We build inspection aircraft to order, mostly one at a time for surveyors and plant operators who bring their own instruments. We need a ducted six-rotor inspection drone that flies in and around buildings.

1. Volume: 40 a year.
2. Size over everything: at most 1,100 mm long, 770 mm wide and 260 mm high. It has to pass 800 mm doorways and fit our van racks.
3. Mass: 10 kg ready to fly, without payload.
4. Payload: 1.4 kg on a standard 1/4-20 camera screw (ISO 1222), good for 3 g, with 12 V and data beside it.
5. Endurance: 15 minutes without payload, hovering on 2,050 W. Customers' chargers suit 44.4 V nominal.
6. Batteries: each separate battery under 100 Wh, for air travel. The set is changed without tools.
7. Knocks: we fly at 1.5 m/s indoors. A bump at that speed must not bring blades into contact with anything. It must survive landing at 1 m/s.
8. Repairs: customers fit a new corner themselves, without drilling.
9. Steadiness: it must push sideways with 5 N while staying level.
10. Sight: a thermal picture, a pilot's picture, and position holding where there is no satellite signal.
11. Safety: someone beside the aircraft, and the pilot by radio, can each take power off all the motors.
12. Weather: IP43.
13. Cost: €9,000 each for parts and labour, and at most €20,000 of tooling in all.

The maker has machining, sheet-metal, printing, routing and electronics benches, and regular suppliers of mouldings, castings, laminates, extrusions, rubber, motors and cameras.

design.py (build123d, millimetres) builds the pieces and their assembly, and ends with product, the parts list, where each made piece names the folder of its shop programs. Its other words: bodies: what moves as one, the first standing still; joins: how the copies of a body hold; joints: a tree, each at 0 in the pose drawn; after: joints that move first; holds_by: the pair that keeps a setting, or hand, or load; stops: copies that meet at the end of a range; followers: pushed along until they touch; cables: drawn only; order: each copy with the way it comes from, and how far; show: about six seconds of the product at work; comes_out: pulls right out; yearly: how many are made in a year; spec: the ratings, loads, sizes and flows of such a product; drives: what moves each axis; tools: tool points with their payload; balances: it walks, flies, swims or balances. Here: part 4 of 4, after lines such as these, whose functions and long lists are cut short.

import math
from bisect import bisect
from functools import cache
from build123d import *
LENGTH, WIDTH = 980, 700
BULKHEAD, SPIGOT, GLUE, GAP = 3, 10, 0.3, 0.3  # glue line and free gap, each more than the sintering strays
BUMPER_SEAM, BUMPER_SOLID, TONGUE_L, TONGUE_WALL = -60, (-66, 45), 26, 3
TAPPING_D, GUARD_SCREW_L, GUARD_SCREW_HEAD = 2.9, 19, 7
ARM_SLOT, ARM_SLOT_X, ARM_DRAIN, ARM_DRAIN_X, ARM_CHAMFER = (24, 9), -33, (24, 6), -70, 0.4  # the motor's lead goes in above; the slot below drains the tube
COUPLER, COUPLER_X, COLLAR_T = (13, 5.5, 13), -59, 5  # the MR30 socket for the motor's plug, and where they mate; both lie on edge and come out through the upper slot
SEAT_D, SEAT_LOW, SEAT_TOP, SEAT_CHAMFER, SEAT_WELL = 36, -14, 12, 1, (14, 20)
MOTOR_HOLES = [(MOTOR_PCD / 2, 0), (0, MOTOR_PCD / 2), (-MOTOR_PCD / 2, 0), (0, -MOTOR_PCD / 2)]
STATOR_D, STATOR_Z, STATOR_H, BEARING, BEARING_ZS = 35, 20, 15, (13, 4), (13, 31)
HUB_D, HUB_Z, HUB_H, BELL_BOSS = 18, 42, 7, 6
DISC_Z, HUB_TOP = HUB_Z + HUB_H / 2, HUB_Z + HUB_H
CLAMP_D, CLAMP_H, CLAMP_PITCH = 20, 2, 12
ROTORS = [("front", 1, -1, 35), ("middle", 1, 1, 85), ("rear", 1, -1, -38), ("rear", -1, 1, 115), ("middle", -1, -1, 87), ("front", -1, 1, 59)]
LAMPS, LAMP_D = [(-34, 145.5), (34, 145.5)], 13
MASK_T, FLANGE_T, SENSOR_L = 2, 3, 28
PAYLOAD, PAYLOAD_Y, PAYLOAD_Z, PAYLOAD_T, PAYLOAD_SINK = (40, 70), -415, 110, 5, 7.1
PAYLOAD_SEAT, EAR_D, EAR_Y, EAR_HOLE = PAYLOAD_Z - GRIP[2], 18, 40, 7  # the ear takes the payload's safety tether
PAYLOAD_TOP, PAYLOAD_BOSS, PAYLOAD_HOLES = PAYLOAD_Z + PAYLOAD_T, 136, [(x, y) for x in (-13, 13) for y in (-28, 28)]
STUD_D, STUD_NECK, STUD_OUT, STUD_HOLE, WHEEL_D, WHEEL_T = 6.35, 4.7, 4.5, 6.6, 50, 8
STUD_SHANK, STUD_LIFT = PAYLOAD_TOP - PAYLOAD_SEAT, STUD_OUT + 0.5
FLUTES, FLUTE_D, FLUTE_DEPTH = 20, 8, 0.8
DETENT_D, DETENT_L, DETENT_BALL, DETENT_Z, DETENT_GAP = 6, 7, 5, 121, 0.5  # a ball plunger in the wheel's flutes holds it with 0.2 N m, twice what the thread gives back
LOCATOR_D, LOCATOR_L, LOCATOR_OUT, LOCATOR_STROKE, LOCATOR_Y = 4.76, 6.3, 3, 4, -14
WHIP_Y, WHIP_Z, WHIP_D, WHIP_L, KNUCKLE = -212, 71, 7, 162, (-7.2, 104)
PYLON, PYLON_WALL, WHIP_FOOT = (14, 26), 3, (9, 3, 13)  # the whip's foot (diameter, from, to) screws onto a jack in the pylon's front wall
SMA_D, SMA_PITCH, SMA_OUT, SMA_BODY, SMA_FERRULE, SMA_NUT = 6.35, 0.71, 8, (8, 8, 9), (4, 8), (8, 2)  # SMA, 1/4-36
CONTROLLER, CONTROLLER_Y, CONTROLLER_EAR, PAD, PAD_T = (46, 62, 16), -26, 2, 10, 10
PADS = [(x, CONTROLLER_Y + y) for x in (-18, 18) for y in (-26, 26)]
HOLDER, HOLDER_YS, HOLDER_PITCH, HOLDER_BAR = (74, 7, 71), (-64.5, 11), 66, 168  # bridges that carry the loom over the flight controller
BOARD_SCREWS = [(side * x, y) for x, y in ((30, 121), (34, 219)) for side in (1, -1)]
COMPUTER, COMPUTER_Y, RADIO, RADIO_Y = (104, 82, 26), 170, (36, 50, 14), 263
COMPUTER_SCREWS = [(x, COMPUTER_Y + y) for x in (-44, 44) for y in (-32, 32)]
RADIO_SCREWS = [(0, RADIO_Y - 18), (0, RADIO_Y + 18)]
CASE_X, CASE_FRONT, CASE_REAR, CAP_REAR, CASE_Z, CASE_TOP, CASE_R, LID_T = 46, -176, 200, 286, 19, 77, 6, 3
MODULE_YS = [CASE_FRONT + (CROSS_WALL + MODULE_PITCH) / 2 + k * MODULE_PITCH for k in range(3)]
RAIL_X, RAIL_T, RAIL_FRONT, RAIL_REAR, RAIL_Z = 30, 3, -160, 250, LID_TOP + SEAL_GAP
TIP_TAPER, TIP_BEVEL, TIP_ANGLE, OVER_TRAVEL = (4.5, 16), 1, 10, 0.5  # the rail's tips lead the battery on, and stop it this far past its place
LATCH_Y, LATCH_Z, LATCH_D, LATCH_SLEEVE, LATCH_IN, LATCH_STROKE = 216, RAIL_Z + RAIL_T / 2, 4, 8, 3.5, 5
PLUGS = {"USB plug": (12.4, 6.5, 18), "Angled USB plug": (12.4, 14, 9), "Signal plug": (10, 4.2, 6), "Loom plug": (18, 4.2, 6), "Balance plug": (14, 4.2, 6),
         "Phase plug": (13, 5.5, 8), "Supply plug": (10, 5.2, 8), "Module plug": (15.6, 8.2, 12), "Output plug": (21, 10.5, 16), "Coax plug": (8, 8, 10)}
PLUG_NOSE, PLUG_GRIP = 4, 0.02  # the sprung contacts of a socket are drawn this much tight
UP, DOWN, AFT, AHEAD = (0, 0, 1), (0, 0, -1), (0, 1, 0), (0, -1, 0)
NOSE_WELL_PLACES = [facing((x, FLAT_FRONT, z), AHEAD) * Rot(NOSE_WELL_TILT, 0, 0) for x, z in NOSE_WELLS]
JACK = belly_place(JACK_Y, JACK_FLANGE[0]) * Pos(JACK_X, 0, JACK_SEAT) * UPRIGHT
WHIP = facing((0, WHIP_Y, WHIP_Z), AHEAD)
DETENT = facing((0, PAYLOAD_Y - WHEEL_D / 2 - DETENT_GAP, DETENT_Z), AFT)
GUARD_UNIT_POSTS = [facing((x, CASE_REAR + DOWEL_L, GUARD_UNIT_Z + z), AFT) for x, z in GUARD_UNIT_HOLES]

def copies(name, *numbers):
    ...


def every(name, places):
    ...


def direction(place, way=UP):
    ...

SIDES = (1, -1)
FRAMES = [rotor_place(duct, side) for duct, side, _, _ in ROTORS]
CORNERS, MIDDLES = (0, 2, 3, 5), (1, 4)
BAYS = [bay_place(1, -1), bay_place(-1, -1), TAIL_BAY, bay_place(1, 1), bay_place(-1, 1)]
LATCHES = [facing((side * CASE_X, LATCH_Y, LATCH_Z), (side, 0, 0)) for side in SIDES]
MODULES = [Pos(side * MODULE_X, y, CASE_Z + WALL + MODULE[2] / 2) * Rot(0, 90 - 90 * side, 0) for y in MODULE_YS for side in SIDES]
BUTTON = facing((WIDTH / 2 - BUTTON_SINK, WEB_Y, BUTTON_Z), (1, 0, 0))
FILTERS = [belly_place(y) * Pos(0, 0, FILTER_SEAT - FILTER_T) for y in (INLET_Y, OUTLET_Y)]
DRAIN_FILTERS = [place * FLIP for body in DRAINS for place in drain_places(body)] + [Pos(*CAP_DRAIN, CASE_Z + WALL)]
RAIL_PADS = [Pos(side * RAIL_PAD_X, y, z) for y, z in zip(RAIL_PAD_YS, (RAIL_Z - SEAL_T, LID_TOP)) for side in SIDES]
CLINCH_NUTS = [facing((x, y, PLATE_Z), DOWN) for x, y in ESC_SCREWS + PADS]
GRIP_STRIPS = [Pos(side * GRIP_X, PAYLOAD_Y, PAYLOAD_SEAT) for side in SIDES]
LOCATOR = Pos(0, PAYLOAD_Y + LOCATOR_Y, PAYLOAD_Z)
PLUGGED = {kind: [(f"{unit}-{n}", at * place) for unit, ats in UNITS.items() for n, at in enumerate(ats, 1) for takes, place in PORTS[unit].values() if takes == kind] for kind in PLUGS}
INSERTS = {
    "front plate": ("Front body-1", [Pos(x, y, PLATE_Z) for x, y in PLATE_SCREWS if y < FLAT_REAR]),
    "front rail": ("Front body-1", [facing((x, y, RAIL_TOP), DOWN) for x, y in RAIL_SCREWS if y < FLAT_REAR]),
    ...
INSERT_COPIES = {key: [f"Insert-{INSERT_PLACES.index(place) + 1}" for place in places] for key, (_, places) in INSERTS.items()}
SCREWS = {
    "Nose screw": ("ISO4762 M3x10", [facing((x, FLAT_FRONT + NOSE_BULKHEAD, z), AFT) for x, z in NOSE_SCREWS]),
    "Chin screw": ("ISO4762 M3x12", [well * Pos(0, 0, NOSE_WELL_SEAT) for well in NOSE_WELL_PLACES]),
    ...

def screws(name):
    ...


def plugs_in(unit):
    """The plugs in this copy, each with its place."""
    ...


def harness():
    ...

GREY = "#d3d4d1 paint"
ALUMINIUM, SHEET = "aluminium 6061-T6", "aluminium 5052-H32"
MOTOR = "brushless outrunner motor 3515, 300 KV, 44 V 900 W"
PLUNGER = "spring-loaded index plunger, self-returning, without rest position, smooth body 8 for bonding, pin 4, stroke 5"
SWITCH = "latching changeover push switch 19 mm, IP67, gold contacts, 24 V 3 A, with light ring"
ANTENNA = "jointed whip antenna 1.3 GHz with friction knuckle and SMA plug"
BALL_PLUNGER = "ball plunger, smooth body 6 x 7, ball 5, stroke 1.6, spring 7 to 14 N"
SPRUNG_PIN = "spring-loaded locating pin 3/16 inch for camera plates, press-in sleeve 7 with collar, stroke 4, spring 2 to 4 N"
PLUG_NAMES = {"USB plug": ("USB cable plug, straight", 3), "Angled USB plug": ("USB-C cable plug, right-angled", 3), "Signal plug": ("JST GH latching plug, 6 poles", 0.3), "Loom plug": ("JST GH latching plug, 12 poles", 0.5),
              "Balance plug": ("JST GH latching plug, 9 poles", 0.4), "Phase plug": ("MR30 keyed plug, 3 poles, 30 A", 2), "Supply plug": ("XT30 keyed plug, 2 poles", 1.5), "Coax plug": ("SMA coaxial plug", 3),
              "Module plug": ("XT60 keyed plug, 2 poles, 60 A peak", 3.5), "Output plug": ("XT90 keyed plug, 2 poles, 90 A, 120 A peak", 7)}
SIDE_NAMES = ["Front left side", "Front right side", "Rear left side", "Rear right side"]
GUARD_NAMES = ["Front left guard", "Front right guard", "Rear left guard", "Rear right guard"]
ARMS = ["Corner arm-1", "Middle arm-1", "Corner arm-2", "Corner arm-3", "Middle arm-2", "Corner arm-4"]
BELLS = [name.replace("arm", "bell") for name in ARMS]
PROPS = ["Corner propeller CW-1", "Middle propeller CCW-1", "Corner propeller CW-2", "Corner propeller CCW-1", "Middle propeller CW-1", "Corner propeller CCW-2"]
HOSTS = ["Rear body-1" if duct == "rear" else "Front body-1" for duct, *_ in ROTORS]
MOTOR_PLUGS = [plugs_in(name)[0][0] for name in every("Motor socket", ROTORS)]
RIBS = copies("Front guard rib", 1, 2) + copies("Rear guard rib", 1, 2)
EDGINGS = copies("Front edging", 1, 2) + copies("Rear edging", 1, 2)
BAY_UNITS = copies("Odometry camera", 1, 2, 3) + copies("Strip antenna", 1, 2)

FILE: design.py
BAY_COVERS = copies("Camera bezel", 1, 2, 3) + copies("Antenna cover", 1, 2)


def made(name, material, finish):
    return {name: {"folder": name.lower().replace(" ", "_"), "material": material, "finish": finish}}


def bought(what, finish, grams, material, threads=()):
    return {"bought": what, "finish": finish, "grams": grams, "material": material, **({"threads": list(threads)} if threads else {})}


def tapped(places, z0, z1, d=3, pitch=0.5, male=False):
    return [{"male": male, "d": d, "pitch": pitch, "from": [x, y, z0], "to": [x, y, z1]} for x, y in places]


def sensor_threads(half):
    return tapped([(-half, 0), (half, 0)], -SENSOR_L, 5 - SENSOR_L, 2, 0.4)


def hub_fixing(k):
    """What holds a propeller on, in the order in which it goes on."""
    if k in MIDDLES:
        return [copies(name, MIDDLES.index(k) + 1) for name in ("Propeller washer", "Propeller nut")]
    n = CORNERS.index(k) + 1
    return [copies("Propeller clamp", n), copies("Clamp screw", 2 * n - 1, 2 * n)]


def put(names, way, travel):
    return {"put": [names] if isinstance(names, str) else names, "from": list(way), "travel": travel}


def group(name, first, *later):
    return {"group": name, "steps": [{"put": [first]}, *later]}


def set_inserts(key):
    return put(INSERT_COPIES[key], direction(INSERTS[key][1][0]), 10)


def arm_steps(k):
    """An arm is built and wired on the bench, where its grommet is threaded on the wires before they get their plug; their socket hangs out of the upper slot.
    The motor is plugged in there, and plug and socket are tucked into the tube."""
    n, out, up, down = k + 1, direction(FRAMES[k], (1, 0, 0)), direction(FRAMES[k]), direction(FRAMES[k], DOWN)
    motor = [f"Motor base-{n}", f"Motor stator-{n}", *copies("Motor bearing", 2 * n - 1, 2 * n), f"Magnet ring-{n}", BELLS[k]]
    inward, to_slot = direction(FRAMES[k], (-1, 0, 0)), ARM_SLOT_X - COUPLER_X + (COUPLER[2] - PLUGS["Phase plug"][2]) / 2
    return [group(f"arm {n}", f"Arm socket-{n}", put(f"Arm grommet-{n}", out, 50), put(ARMS[k], out, 45), put(f"Motor seat-{n}", out, 25)),
            put(f"@arm {n}", out, 40), put(f"Arm pin-{n}", up, 15), put(motor, up, 15), put(copies("Motor screw", *range(4 * n - 3, 4 * n + 1)), down, 35),
            group(f"connector {n}", MOTOR_PLUGS[k], put(f"Connector collar-{n}", inward, 12), put(f"Motor socket-{n}", inward, 10)),
            {"put": [f"@connector {n}"], "path": [direction(FRAMES[k], (to_slot, 0, 0)), direction(FRAMES[k], (0, 0, 25))]}, put(f"Slot grommet-{n}", up, 5)]

def flank_steps(k):
    """The two side sections of a flank are joined by their tongue, and go onto both bodies' sockets while its glue is wet."""
    name = ("left flank", "right flank")[k]
    return [group(name, f"{SIDE_NAMES[k + 2]}-1", put(f"{SIDE_NAMES[k]}-1", AHEAD, TONGUE_L + 5)), put(f"@{name}", (SIDES[k], 0, 0), 25)]


def guard_steps(k):
    name = GUARD_NAMES[k]
    return [group(name.lower(), f"{name}-1", put(RIBS[k], DOWN, 30)), put(f"@{name.lower()}", DOWN, 40), put(screws("Guard screw")[4 * k:4 * k + 4], direction(SCREWS["Guard screw"][1][4 * k]), 40)]


def plug_steps(*units):
    return [put(name, direction(place), PLUG_NOSE + 1) for unit in units for name, place in plugs_in(unit)]


def bay_steps(k):
    out = direction(BAYS[k], DOWN)
    unit = [group(f"camera {k + 1}", BAY_UNITS[k], *plug_steps(BAY_UNITS[k])), put(f"@camera {k + 1}", out, 35)] if plugs_in(BAY_UNITS[k]) else [put(BAY_UNITS[k], out, 30)]
    return [put(f"Bay pad-{k + 1}", out, 35), *unit, put(BAY_COVERS[k], out, 20), put(copies("Bay screw", 2 * k + 1, 2 * k + 2), out, 25)]


def spin(turns, seconds):
    return {"move": {f"R{k + 1}": 360 * n * turn for k, (n, (_, _, turn, _)) in enumerate(zip(turns, ROTORS))}, "seconds": seconds, "steady": True}


product = {
    "name": "Ducted hexacopter inspection drone",
    "yearly": 40,
    "pieces": {
        **{k: v for name in ["Front body", "Rear body", "Spine cover", "Rear cover", "Nose shell", "Tail shell", *SIDE_NAMES, *GUARD_NAMES, "Battery case", "Battery lid", "Battery cap"] for k, v in made(name, "PA12", GREY).items()},
        **{k: v for name in ["Arm socket", "Corner arm", "Middle arm", "Motor seat"] for k, v in made(name, ALUMINIUM, GREY).items()},
        **made("Propeller clamp", ALUMINIUM, "aluminium"),
        **made("Spacer", ALUMINIUM, "aluminium"),
        **made("Nose panel", ALUMINIUM, "#b9bab8 paint"),
        **made("Nose mask", "rubber EPDM", "#3c3e3e rubber"),
        **made("Sensor bracket", "PA12", "black plastic"),
        **made("Camera bezel", "acetal (POM)", "dark grey plastic"),
        **made("Antenna cover", "acetal (POM)", "#d3d4d1 plastic"),
        **made("Ground plane", SHEET, "aluminium"),
        **made("Payload plate", ALUMINIUM, "aluminium"),
        **made("Battery rail", SHEET, "aluminium"),
        **made("Central plate", SHEET, "black anodised aluminium"),
        **made("Heat sink", "aluminium 6063-T6", "black anodised aluminium"),
        **{k: v for name in ["Front guard rib", "Rear guard rib"] for k, v in made(name, "aluminium 7075-T6", "aluminium").items()},
        **made("Avionics plate", "phenolic laminate", "#38383a plastic"),
        **made("Arm grommet", "rubber EPDM", "black rubber"),
        **made("Nose grommet", "rubber EPDM", "black rubber"),
        **made("Grip strip", "rubber EPDM", "black rubber"),
        **made("Nose gasket", "foam", "dark grey foam"),
        **made("Spigot gasket", "foam", "dark grey foam"),
        **made("Bay pad", "foam", "dark grey foam"),
        **made("Cable clamp", "PA12", "black plastic"),
        **made("Loom holder", "PA12", "black plastic"),
        **made("Vent filter", "foam", "dark grey foam"),
        **{k: v for name in ["Cover gasket", "Front seal", "Rear seal", "Lid gasket", "Cap gasket"] for k, v in made(name, "foam", "#d3d4d1 foam").items()},
        **{k: v for name in ["Battery foam", "Rail pad", "Socket seal", "Connector collar", "Drain filter"] for k, v in made(name, "foam", "dark grey foam").items()},
        **made("Main board", "FR4", "green plastic"),
        "Motor base": bought(MOTOR, "black paint", 20, "aluminium", tapped(MOTOR_HOLES, SEAT_TOP, 17.5)),
        "Motor stator": bought(MOTOR, "copper", 88, "copper"),
        "Motor bearing": bought(MOTOR, "steel", 2.4, "steel"),
        "Magnet ring": bought(MOTOR, "#161616 paint", 39, "steel"),
        "Corner bell": bought(MOTOR, "#202020 paint", 16, "aluminium", tapped([(-CLAMP_PITCH / 2, 0), (CLAMP_PITCH / 2, 0)], HUB_Z, HUB_Z - BELL_BOSS)),
        "Middle bell": bought(MOTOR, "#202020 paint", 17, "aluminium", tapped([(0, 0)], HUB_TOP + 9, HUB_TOP - 1, 5, 0.8, True)),
        **{f"Corner propeller {hand}": bought(f"carbon propeller 11.5 x 4.5, {hand}", "#1e1e1e plastic", 24, "carbon fibre") for hand in ("CW", "CCW")},
        **{f"Middle propeller {hand}": bought(f"carbon propeller 11 x 4.5, {hand}", "#1e1e1e plastic", 23, "carbon fibre") for hand in ("CW", "CCW")},
        "Thermal camera": bought("thermal camera core 320 x 256, germanium lens, USB 5 V 0.5 W", "#4c4e4e paint", 28, "aluminium", sensor_threads(8)),
        "Pilot camera": bought("pilot's video camera, 19 mm, 5 V 0.6 W", "#606464 paint", 10, "ABS", sensor_threads(7)),
        "Lidar": bought("single-beam lidar rangefinder 12 m, 5 V 0.6 W", "#5a5c5c plastic", 12, "ABS", sensor_threads(15)),
        "Lamp": bought("LED spot lamp 13 mm, 12 V 1 W", "#707272 paint", 7, "aluminium"),
        "Fan": bought("high-pressure fan 40 x 28, 12 V 6 W, 11 l/s, 530 Pa", "black plastic", 50, "PBT-GF30"),
        "Video antenna": bought(ANTENNA, "#555555 plastic", 11, "ABS", tapped([(0, 0)], WHIP_FOOT[1], SMA_OUT, SMA_D, SMA_PITCH)),
        "Whip jack": bought("SMA bulkhead jack, right-angled, with sealing ring, on an RG178 lead", "brass", 5, "brass", tapped([(0, 0)], SMA_OUT, -PYLON_WALL, SMA_D, SMA_PITCH, True)),
        "Whip nut": bought("SMA panel nut 1/4-36", "brass", 0.5, "brass", tapped([(0, 0)], 0, SMA_NUT[1], SMA_D, SMA_PITCH)),
        "Antenna tip": bought(ANTENNA, "#555555 plastic", 5, "ABS"),
        "Odometry camera": bought("stereo odometry camera, USB 5 V 1.5 W", "#80848a paint", 55, "aluminium"),
        "Strip antenna": bought("strip antenna 868 MHz", "#a8a8a8 plastic", 8, "FR4"),
        "Satellite receiver": bought("satellite receiver with magnetometer, 5 V 0.3 W", "#d8404a plastic", 30, "ABS"),
        "Enable switch": bought(SWITCH, "white plastic", 14, "PC"),
        "Enable button": bought(SWITCH, "#4a4a4a plastic", 1, "PC"),
        "Speed controller": bought("sensorless speed controller 12S 30 A, with heat spreaders on both faces", "#30343c paint", 36, "aluminium"),
        "Isolator pad": bought("silicone gel vibration mount 10 x 10, M3 stud and thread, 0.9 N/mm", "#3c6ea8 rubber", 1.5, "silicone", tapped([(0, 0)], 0, -4, male=True) + tapped([(0, 0)], PAD_T, PAD_T - 4.8)),
        "Motor socket": bought("MR30 keyed cable socket, 3 poles, 30 A", "#e0b820 plastic", 2, "PA6"),
        "Slot grommet": bought("split oval cable grommet for a slot 24 x 9", "#d3d4d1 rubber", 1, "rubber EPDM"),
        **{name: bought("grommet edging for 2 mm sheet, cut to length", "black rubber", 0.8, "rubber EPDM") for name in ("Front edging", "Rear edging")},
        **{kind: bought(what, "black plastic", grams, "PA6") for kind, (what, grams) in PLUG_NAMES.items()},
        "Flight controller": bought("flight controller with three inertial units, barometer and two supply inputs, 5 V 2.5 W", "#e07820 paint", 60, "aluminium"),
        "Computer": bought("vision computer with heat sink, 24 V 15 W", "aluminium", 190, "aluminium", tapped([(x, y - COMPUTER_Y) for x, y in COMPUTER_SCREWS], 0, 6.5)),
        "Radio": bought("control radio with video transmitter, 5 V 4 W", "#a0a4a0 paint", 40, "aluminium", tapped([(x, y - RADIO_Y) for x, y in RADIO_SCREWS], 0, 6.5)),
        "Battery module": bought("lithium polymer battery 6S 22.2 V 4.4 Ah 98 Wh, with protection, thermistor, power lead and balance lead", "#24306c plastic", 490, "lithium cell"),
        "Protection unit": bought("battery protection unit 12S3P 150 A, with fuse, current shunt, cell monitor, balancer, thermistor inputs, CAN and keyed sockets", "#30343c paint", 85, "aluminium"),
        "Protection spacer": bought("plain round spacer 7 x 30 for M3", "aluminium", 2.4, "aluminium"),
        "Battery socket": bought("blind-mate anti-spark power socket, keyed, 2 power and 4 signal poles, 60 V 150 A", "#e0b820 plastic", 16, "PA6"),
        "Power plug": bought("blind-mate anti-spark power plug with floating contacts, keyed, 2 power and 4 signal poles, 60 V 150 A", "#e0b820 plastic", 16, "PA6"),
        "Latch sleeve": bought(PLUNGER, "steel", 5, "stainless steel"),
        "Latch pin": bought(PLUNGER, "black plastic", 4, "stainless steel"),
        "Foot": {"bought": "FOOT 12x3", "finish": "grey rubber"},
        "Payload jack": bought("locking M12 flange socket, 8 poles, IP67, with gasket and leads", "steel", 14, "brass"),
        "Camera screw": bought("camera screw 1/4-20, steel, with fluted thumb wheel 50", "black plastic", 21, "PA6", tapped([(0, 0)], -PAYLOAD_T, -STUD_SHANK - STUD_OUT, STUD_D, 1.27, True)),
        "Detent sleeve": bought(BALL_PLUNGER, "stainless steel", 0.5, "stainless steel"),
        "Detent ball": bought(BALL_PLUNGER, "stainless steel", 0.5, "stainless steel"),
        "Locator sleeve": bought(SPRUNG_PIN, "stainless steel", 1.5, "stainless steel"),
        "Locating pin": bought(SPRUNG_PIN, "stainless steel", 0.6, "stainless steel"),
        "Clinch nut": {"bought": "CLINCH M3"},
        "Arm pin": bought("headed pin ISO 2341 A 3 x 6", "stainless steel", 0.5, "stainless steel"),
        "Propeller washer": {"bought": "ISO7089 M5"},
        "Propeller nut": {"bought": "ISO7040 M5"},
        "Insert": {"bought": "INSERT M3x6"},
        **{name: {"bought": size, "finish": "blackened steel" if name == "Panel screw" else "stainless steel"} for name, (size, _) in SCREWS.items() if name != "Guard screw"},
        "Guard screw": bought(SCREWS["Guard screw"][0], "stainless steel", 1.3, "stainless steel", tapped([(0, 0)], 0, -GUARD_SCREW_L, TAPPING_D, -1.3, True)),
    },
    "bodies": {
        "frame": ["Front body-1"],
        **{f"rotor {k + 1}": [BELLS[k], f"Magnet ring-{k + 1}", PROPS[k], *sum(hub_fixing(k), [])] for k in range(6)},
        "battery": ["Battery case-1", "Battery lid-1", "Battery cap-1", *every("Battery module", MODULES), *every("Battery foam", MODULE_YS), "Protection unit-1", "Battery socket-1", *every("Latch sleeve", LATCHES),
                    "Lid gasket-1", "Cap gasket-1", "Socket seal-1", "Drain filter-4", *copies("Rail pad", 3, 4), *[name for name, _ in plugs_in("Protection unit-1")],
                    *INSERT_COPIES["battery lid"], *INSERT_COPIES["battery cap"], *screws("Lid screw"), *screws("Cap screw"), *every("Protection spacer", GUARD_UNIT_POSTS), *screws("Protection screw")],
        "camera screw": ["Camera screw-1"],
        "detent": ["Detent ball-1"],
        "locating pin": ["Locating pin-1"],
        "whip": ["Antenna tip-1"],
        "button": ["Enable button-1"],
        "left latch": ["Latch pin-1"],
        "right latch": ["Latch pin-2"],
    },
    "joins": [
        ["Rear body-1", "Front body-1", "glue"], ["Tail shell-1", "Rear body-1", "glue"],
        *[[f"{name}-1", f"{name.split()[0]} body-1", "glue"] for name in SIDE_NAMES],
        *[[f"{front}-1", f"{rear}-1", "glue"] for front, rear in zip(SIDE_NAMES, SIDE_NAMES[2:])],
        *[[f"Foot-{k + 1}", f"{name}-1", "glue"] for k, name in enumerate(SIDE_NAMES)],
        *[[name, host, "press"] for key, (host, _) in INSERTS.items() for name in INSERT_COPIES[key]],  # knurled, and melted in with a hot tip
        *[[a, b, "glue"] for k in range(6) for a, b in ((f"Arm socket-{k + 1}", HOSTS[k]), (f"Arm grommet-{k + 1}", f"Arm socket-{k + 1}"), (ARMS[k], f"Arm socket-{k + 1}"),
                                                         (f"Arm pin-{k + 1}", f"Arm socket-{k + 1}"), (f"Motor seat-{k + 1}", ARMS[k]))],
        *[[name, "Sensor bracket-1", "glue"] for name in every("Lamp", LAMPS)],
        *[[rib, f"{name}-1", "glue"] for rib, name in zip(RIBS, GUARD_NAMES)],  # elastic polyurethane glue in the gap along both flanks of the rib, as the guard grows more with warmth; its top rests dry
        *[[a, b, "press"] for n, arm in enumerate(ARMS, 1) for a, b in ((f"Slot grommet-{n}", arm), (f"Connector collar-{n}", arm), (MOTOR_PLUGS[n - 1], f"Connector collar-{n}"))],
        *[[f"{kind}-{n}", unit, "press"] for kind, sat in PLUGGED.items() for n, (unit, _) in enumerate(sat, 1)],
        *[[name, "Central plate-1", "press"] for name in every("Clinch nut", CLINCH_NUTS) + EDGINGS],
        ["Locator sleeve-1", "Payload plate-1", "press"], ["Nose grommet-1", "Nose shell-1", "press"],
        ["Detent sleeve-1", "Nose shell-1", "glue"], *[[name, "Payload plate-1", "glue"] for name in every("Grip strip", GRIP_STRIPS)],
        *[[name, host, "glue"] for name, host in zip(every("Drain filter", DRAIN_FILTERS), ("Front body-1", "Rear body-1", "Rear body-1", "Battery cap-1"))],
        *[[name, host, "glue"] for name, host in zip(every("Rail pad", RAIL_PADS), ["Battery rail-1"] * 2 + ["Battery cap-1"] * 2)],
        ["Lid gasket-1", "Battery lid-1", "glue"], ["Cap gasket-1", "Battery case-1", "glue"], ["Socket seal-1", "Battery socket-1", "glue"], ["Enable switch-1", "Rear left side-1", "glue"],
        *[[name, "Battery lid-1", "glue"] for name in every("Battery foam", MODULE_YS)],
        ["Cover gasket-1", "Front body-1", "glue"], ["Cover gasket-1", "Rear body-1", "glue"], ["Front seal-1", "Spine cover-1", "glue"], ["Rear seal-1", "Spine cover-1", "glue"],
        ["Vent filter-1", "Rear body-1", "glue"], ["Vent filter-2", "Nose shell-1", "glue"],
        ["Satellite receiver-1", "Ground plane-1", "glue"], ["Power plug-1", "Rear body-1", "glue"],
        ["Nose gasket-1", "Nose shell-1", "glue"], ["Spigot gasket-1", "Nose shell-1", "glue"],
        *[[f"Bay pad-{k + 1}", f"{name}-1", "glue"] for k, name in enumerate([*SIDE_NAMES[:2], "Tail shell", *SIDE_NAMES[2:]])],
        *[[name, "Battery cap-1", "glue"] for name in ("Battery socket-1", *every("Latch sleeve", LATCHES))],
    ],
    "joints": [
        *[{"name": f"R{k + 1}", "type": "hinge", "on": "frame", "moves": f"rotor {k + 1}", "at": list((frame * Pos(0, 0, STATOR_Z)).position), "axis": direction(frame)} for k, frame in enumerate(FRAMES)],
        {"name": "battery", "type": "slide", "on": "frame", "moves": "battery", "at": [0, 0, LATCH_Z], "axis": list(AFT), "range": [-OVER_TRAVEL, RAIL_REAR - CASE_FRONT], "comes_out": True,
         "after": {"left latch": LATCH_STROKE, "right latch": LATCH_STROKE}, "holds_by": ["Latch pin-1", "Battery rail-1"]},
        *[{"name": name, "type": "slide", "on": "battery", "moves": name, "at": list(place.position), "axis": direction(place), "range": [0, LATCH_STROKE], "holds_by": [f"Latch pin-{n}", f"Latch sleeve-{n}"]}
          for n, name, place in zip((1, 2), ("left latch", "right latch"), LATCHES)],
        {"name": "button", "type": "slide", "on": "frame", "moves": "button", "at": list(BUTTON.position), "axis": direction(BUTTON, DOWN), "range": [0, 2], "holds_by": ["Enable button-1", "Enable switch-1"]},
        {"name": "camera screw", "type": "turn-slide", "on": "frame", "moves": "camera screw", "at": [0, PAYLOAD_Y, PAYLOAD_TOP], "axis": list(UP), "range": [0, STUD_LIFT], "holds_by": ["Detent ball-1", "Camera screw-1"]},
        {"name": "detent", "type": "slide", "on": "frame", "moves": "detent", "at": list(DETENT.position), "axis": list(AHEAD), "range": [0, DETENT_GAP + FLUTE_DEPTH], "holds_by": ["Detent ball-1", "Detent sleeve-1"]},
        {"name": "locating pin", "type": "slide", "on": "frame", "moves": "locating pin", "at": list(LOCATOR.position), "axis": list(UP), "range": [0, LOCATOR_STROKE], "holds_by": ["Locating pin-1", "Locator sleeve-1"]},
        {"name": "whip", "type": "hinge", "on": "frame", "moves": "whip", "at": list((WHIP * Pos(0, *KNUCKLE)).position), "axis": [1, 0, 0], "range": [0, 180], "holds_by": ["Antenna tip-1", "Video antenna-1"]},
    ],
    "stops": [{"joint": "battery", "at": -OVER_TRAVEL, "between": ["Battery cap-1", "Battery rail-1"]}],
    "followers": [{"joint": "detent", "between": ["Detent ball-1", "Camera screw-1"], "toward": -1}],
    # 0.032 N m an ampere: the 35 x 15 stator bears 15.6 A for good, and the controller allows 19 A. At 11,500 rpm a corner rotor gives 34 N for 0.58 N m, a middle one 29 N for 0.46 N m: 1.8 times the weight.
    "drives": [{"joint": f"R{k + 1}", "by": [f"Motor stator-{k + 1}", f"Magnet ring-{k + 1}"], "rated": 0.5, "peak": 0.6, "speed": 69000, "brake": False} for k in range(6)],
    # With its full payload at the nose the aircraft balances 43 mm forward: the front rotors hover at 25 N and 0.42 N m, a sixth under their rating, and level lift is 1.4 times the weight.
    "tools": [{"on": "Payload plate-1", "at": [0, PAYLOAD_Y, PAYLOAD_SEAT], "payload_kg": 1.4}],
    "balances": True,
    # Supply: 44.4 V (50.4 full), 46 A in hover and 116 A peak, from six modules, each on its XT60 plug (39 A peak), through the protection unit, which joins them 2 in series and 3 in parallel,
    #   its XT90 plug, the blind-mate socket and plug and two 10 AWG leads to the M5 terminals on the main board.
    #   Each module's cell taps and thermistor (white) go to the protection unit, which balances them and reports to flight controller or charger by CAN (grey).
    # Motors R1 to R6: each has a 30 A speed controller, fed through the main switch, a 30 A fuse and an XT30 socket by a red and a black 16 AWG lead, with a white throttle lead and
    #   three phase wires through the arm. They have no brakes or encoders: the controllers brake electrically and read the induced voltage.
    # Stop: a latch on the main board works the main switch and the throttles' gate. The button on the left flank (blue lead) sets it if the radio permits, and its ring is lit while the drives
    #   are live. Its clock comes 60 to 130 ms after the button's contact, when its clear input, which takes 31 ms, has let go.
    #   Button, radio and flight controller can each clear it, which takes the power off all six speed controllers.
    # Rails, each with its own converter: 24 V computer (red); 12 V lamps (yellow) and fan (red); 12 V payload jack (red); 5 V radio (red); two of 5 V for the flight controller (grey looms).
    # The pilot needs no computer: the radio is wired to the flight controller (green), and the pilot's camera to the radio, which feeds it (black).
    # Sensors: thermal and three odometry cameras and the payload's data on the computer (black); lidar and satellite receiver on the flight controller (grey); antennas on the radio (grey).
    # Cooling: the fan draws about 7 l/s through the body, which warms the air by 10 K. Between its sink and the central plate a front speed controller stays under 80 C with the payload on a 25 C day.
    "cables": harness(),
    "order": [
        {"put": ["Front body-1"]}, set_inserts("front plate"), set_inserts("front rail"), set_inserts("front nose"),
        put("Rear body-1", AFT, 20), set_inserts("rear plate"), set_inserts("rear rail"),
        *flank_steps(0), *flank_steps(1),
        put("Tail shell-1", AFT, 20),
        group("payload mount", "Payload plate-1", put(["Locator sleeve-1", "Locating pin-1"], DOWN, 10), put(every("Grip strip", GRIP_STRIPS), DOWN, 5), put("Camera screw-1", UP, 15)),
        group("nose", "Nose shell-1", set_inserts("nose joint"), set_inserts("nose panel"), set_inserts("payload"), put("Fan-1", AFT, 40), put(screws("Fan screw"), AFT, 45),
              put("Payload jack-1", direction(JACK, DOWN), 20), put(screws("Jack screw"), direction(JACK, DOWN), 15), put("Spigot gasket-1", AFT, 10), put("Nose gasket-1", AHEAD, 15),
              put(["Detent sleeve-1", "Detent ball-1"], AFT, 10)),
        put("@nose", AHEAD, 20), put(screws("Nose screw"), AFT, 15), put(screws("Chin screw"), direction(NOSE_WELL_PLACES[0]), 35),
        *[put(name, direction(place, DOWN), 15) for name, place in zip(every("Vent filter", FILTERS), FILTERS)],
        put("@payload mount", DOWN, 20), put(screws("Payload screw"), DOWN, 15),
        *[step for k in range(4) for step in guard_steps(k)], put(copies("Foot", 1, 2, 3, 4), DOWN, 10),
        *[step for k in range(6) for step in arm_steps(k)],
        *[step for k in range(5) for step in bay_steps(k)],
        put(["Enable switch-1", "Enable button-1"], direction(BUTTON), 35),
        group("receiver", "Ground plane-1", put("Satellite receiver-1", UP, 10)), put("@receiver", DOWN, 30), put(screws("Bay screw")[10:], DOWN, 20),
        put(copies("Drain filter", 1, 2, 3), DOWN, 5),
        {"put": ["Whip jack-1"], "path": [[0, SMA_OUT + PYLON_WALL + GAP, 0], [0, 0, 110]]}, put("Whip nut-1", AHEAD, 15), put(["Video antenna-1", "Antenna tip-1"], AHEAD, 15),
        put("Power plug-1", DOWN, 25), put("Battery rail-1", DOWN, 15), put(screws("Rail screw"), DOWN, 15), put(copies("Rail pad", 1, 2), DOWN, 5),
        group("sensors", "Sensor bracket-1", put(["Thermal camera-1", "Pilot camera-1", "Lidar-1", *every("Lamp", LAMPS)], AHEAD, 35), put(screws("Sensor screw"), AFT, 10),
              *plug_steps("Thermal camera-1", "Pilot camera-1", "Lidar-1")),
        put("@sensors", AHEAD, 60), put("Nose mask-1", AHEAD, 10), put("Nose panel-1", AHEAD, 10), put(screws("Panel screw"), AHEAD, 15), put("Nose grommet-1", AFT, 10),
        put("Cable clamp-1", UP, 70), put(screws("Relief screw"), UP, 70),
        put("Main board-1", UP, 50), put(screws("Wing screw"), UP, 45), put(every("Spacer", BOARD_SCREWS), UP, 45),
        group("avionics", "Avionics plate-1", put(["Computer-1", "Radio-1"], UP, 10), put(screws("Computer screw"), DOWN, 15)),
        put("@avionics", UP, 30), put(screws("Stack screw"), UP, 35),
        group("drives", "Central plate-1", put(every("Clinch nut", CLINCH_NUTS), DOWN, 5), put(EDGINGS, UP, 5),
              put(every("Loom holder", HOLDER_YS), UP, 30), put(screws("Holder screw"), DOWN, 20)),
        put("@drives", UP, 50), put(screws("Plate screw"), UP, 40),
        put(every("Isolator pad", PADS), UP, 40), put("Flight controller-1", UP, 60), put(screws("Isolator screw"), UP, 30),
        put(every("Speed controller", ROTORS), UP, 60), put(every("Heat sink", ROTORS), UP, 60), put(screws("Controller screw"), UP, 40),
        *plug_steps(*every("Speed controller", ROTORS), "Flight controller-1", "Computer-1", "Radio-1"), put("Cover gasket-1", UP, 65),
        group("rear cover", "Rear cover-1", set_inserts("rear cover")), put("@rear cover", UP, 50),
        group("spine cover", "Spine cover-1", set_inserts("spine cover"), put("Front seal-1", AHEAD, 5), put("Rear seal-1", AFT, 5)),
        put("@spine cover", UP, 65), put(screws("Cover screw"), DOWN, 100),
        *[put(names, direction(FRAMES[k]), 20) for k in range(6) for names in (PROPS[k], *hub_fixing(k))],
        group("battery cap", "Battery cap-1", put("Drain filter-4", UP, 5), put("Battery socket-1", UP, 15), put("Socket seal-1", AHEAD, 5), put(copies("Rail pad", 3, 4), UP, 5)),
        group("battery lid", "Battery lid-1", put(every("Battery foam", MODULE_YS), DOWN, 10), put("Lid gasket-1", DOWN, 10)),
        group("battery", "Battery case-1", set_inserts("battery lid"), set_inserts("battery cap"), put(every("Battery module", MODULES), UP, 60),
              put("Cap gasket-1", AFT, 10), put(every("Protection spacer", GUARD_UNIT_POSTS), AFT, 10), put("Protection unit-1", AFT, 10), put(screws("Protection screw"), AFT, 55),
              *plug_steps("Protection unit-1"), put("@battery cap", AFT, 70), put(screws("Cap screw"), AFT, 95), put("@battery lid", UP, 20), put(screws("Lid screw"), UP, 20)),
        put("@battery", AFT, RAIL_REAR - CASE_FRONT + 10),
        # The plungers are bonded into the cap on the bench, and the rail's tips push their pins back as the battery slides on, until they spring into its notches; they come last here
        put(["Latch sleeve-1", "Latch pin-1"], (1, 0, 0), 25), put(["Latch sleeve-2", "Latch pin-2"], (-1, 0, 0), 25),
    ],
    "show": [spin([1] * 6, 1.5), spin([5] * 6, 1.5), spin([10, 8, 10, 8, 10, 8], 1.5), spin([13, 12, 15, 13, 14, 11], 1.5)],
    "spec": {"size": [LENGTH, WIDTH, None], "grams": 10000, "volts": 44.4, "watts": 2050, "ip": 43, "run_hours": 0.25, "mates": [["Camera screw-1", "1/4-20"]],
             "loads": [{"on": "Payload plate-1", "newtons": 42, "way": list(DOWN)}, *[{"on": f"Motor seat-{k + 1}", "newtons": 35, "way": direction(frame)} for k, frame in enumerate(FRAMES)]]},
}
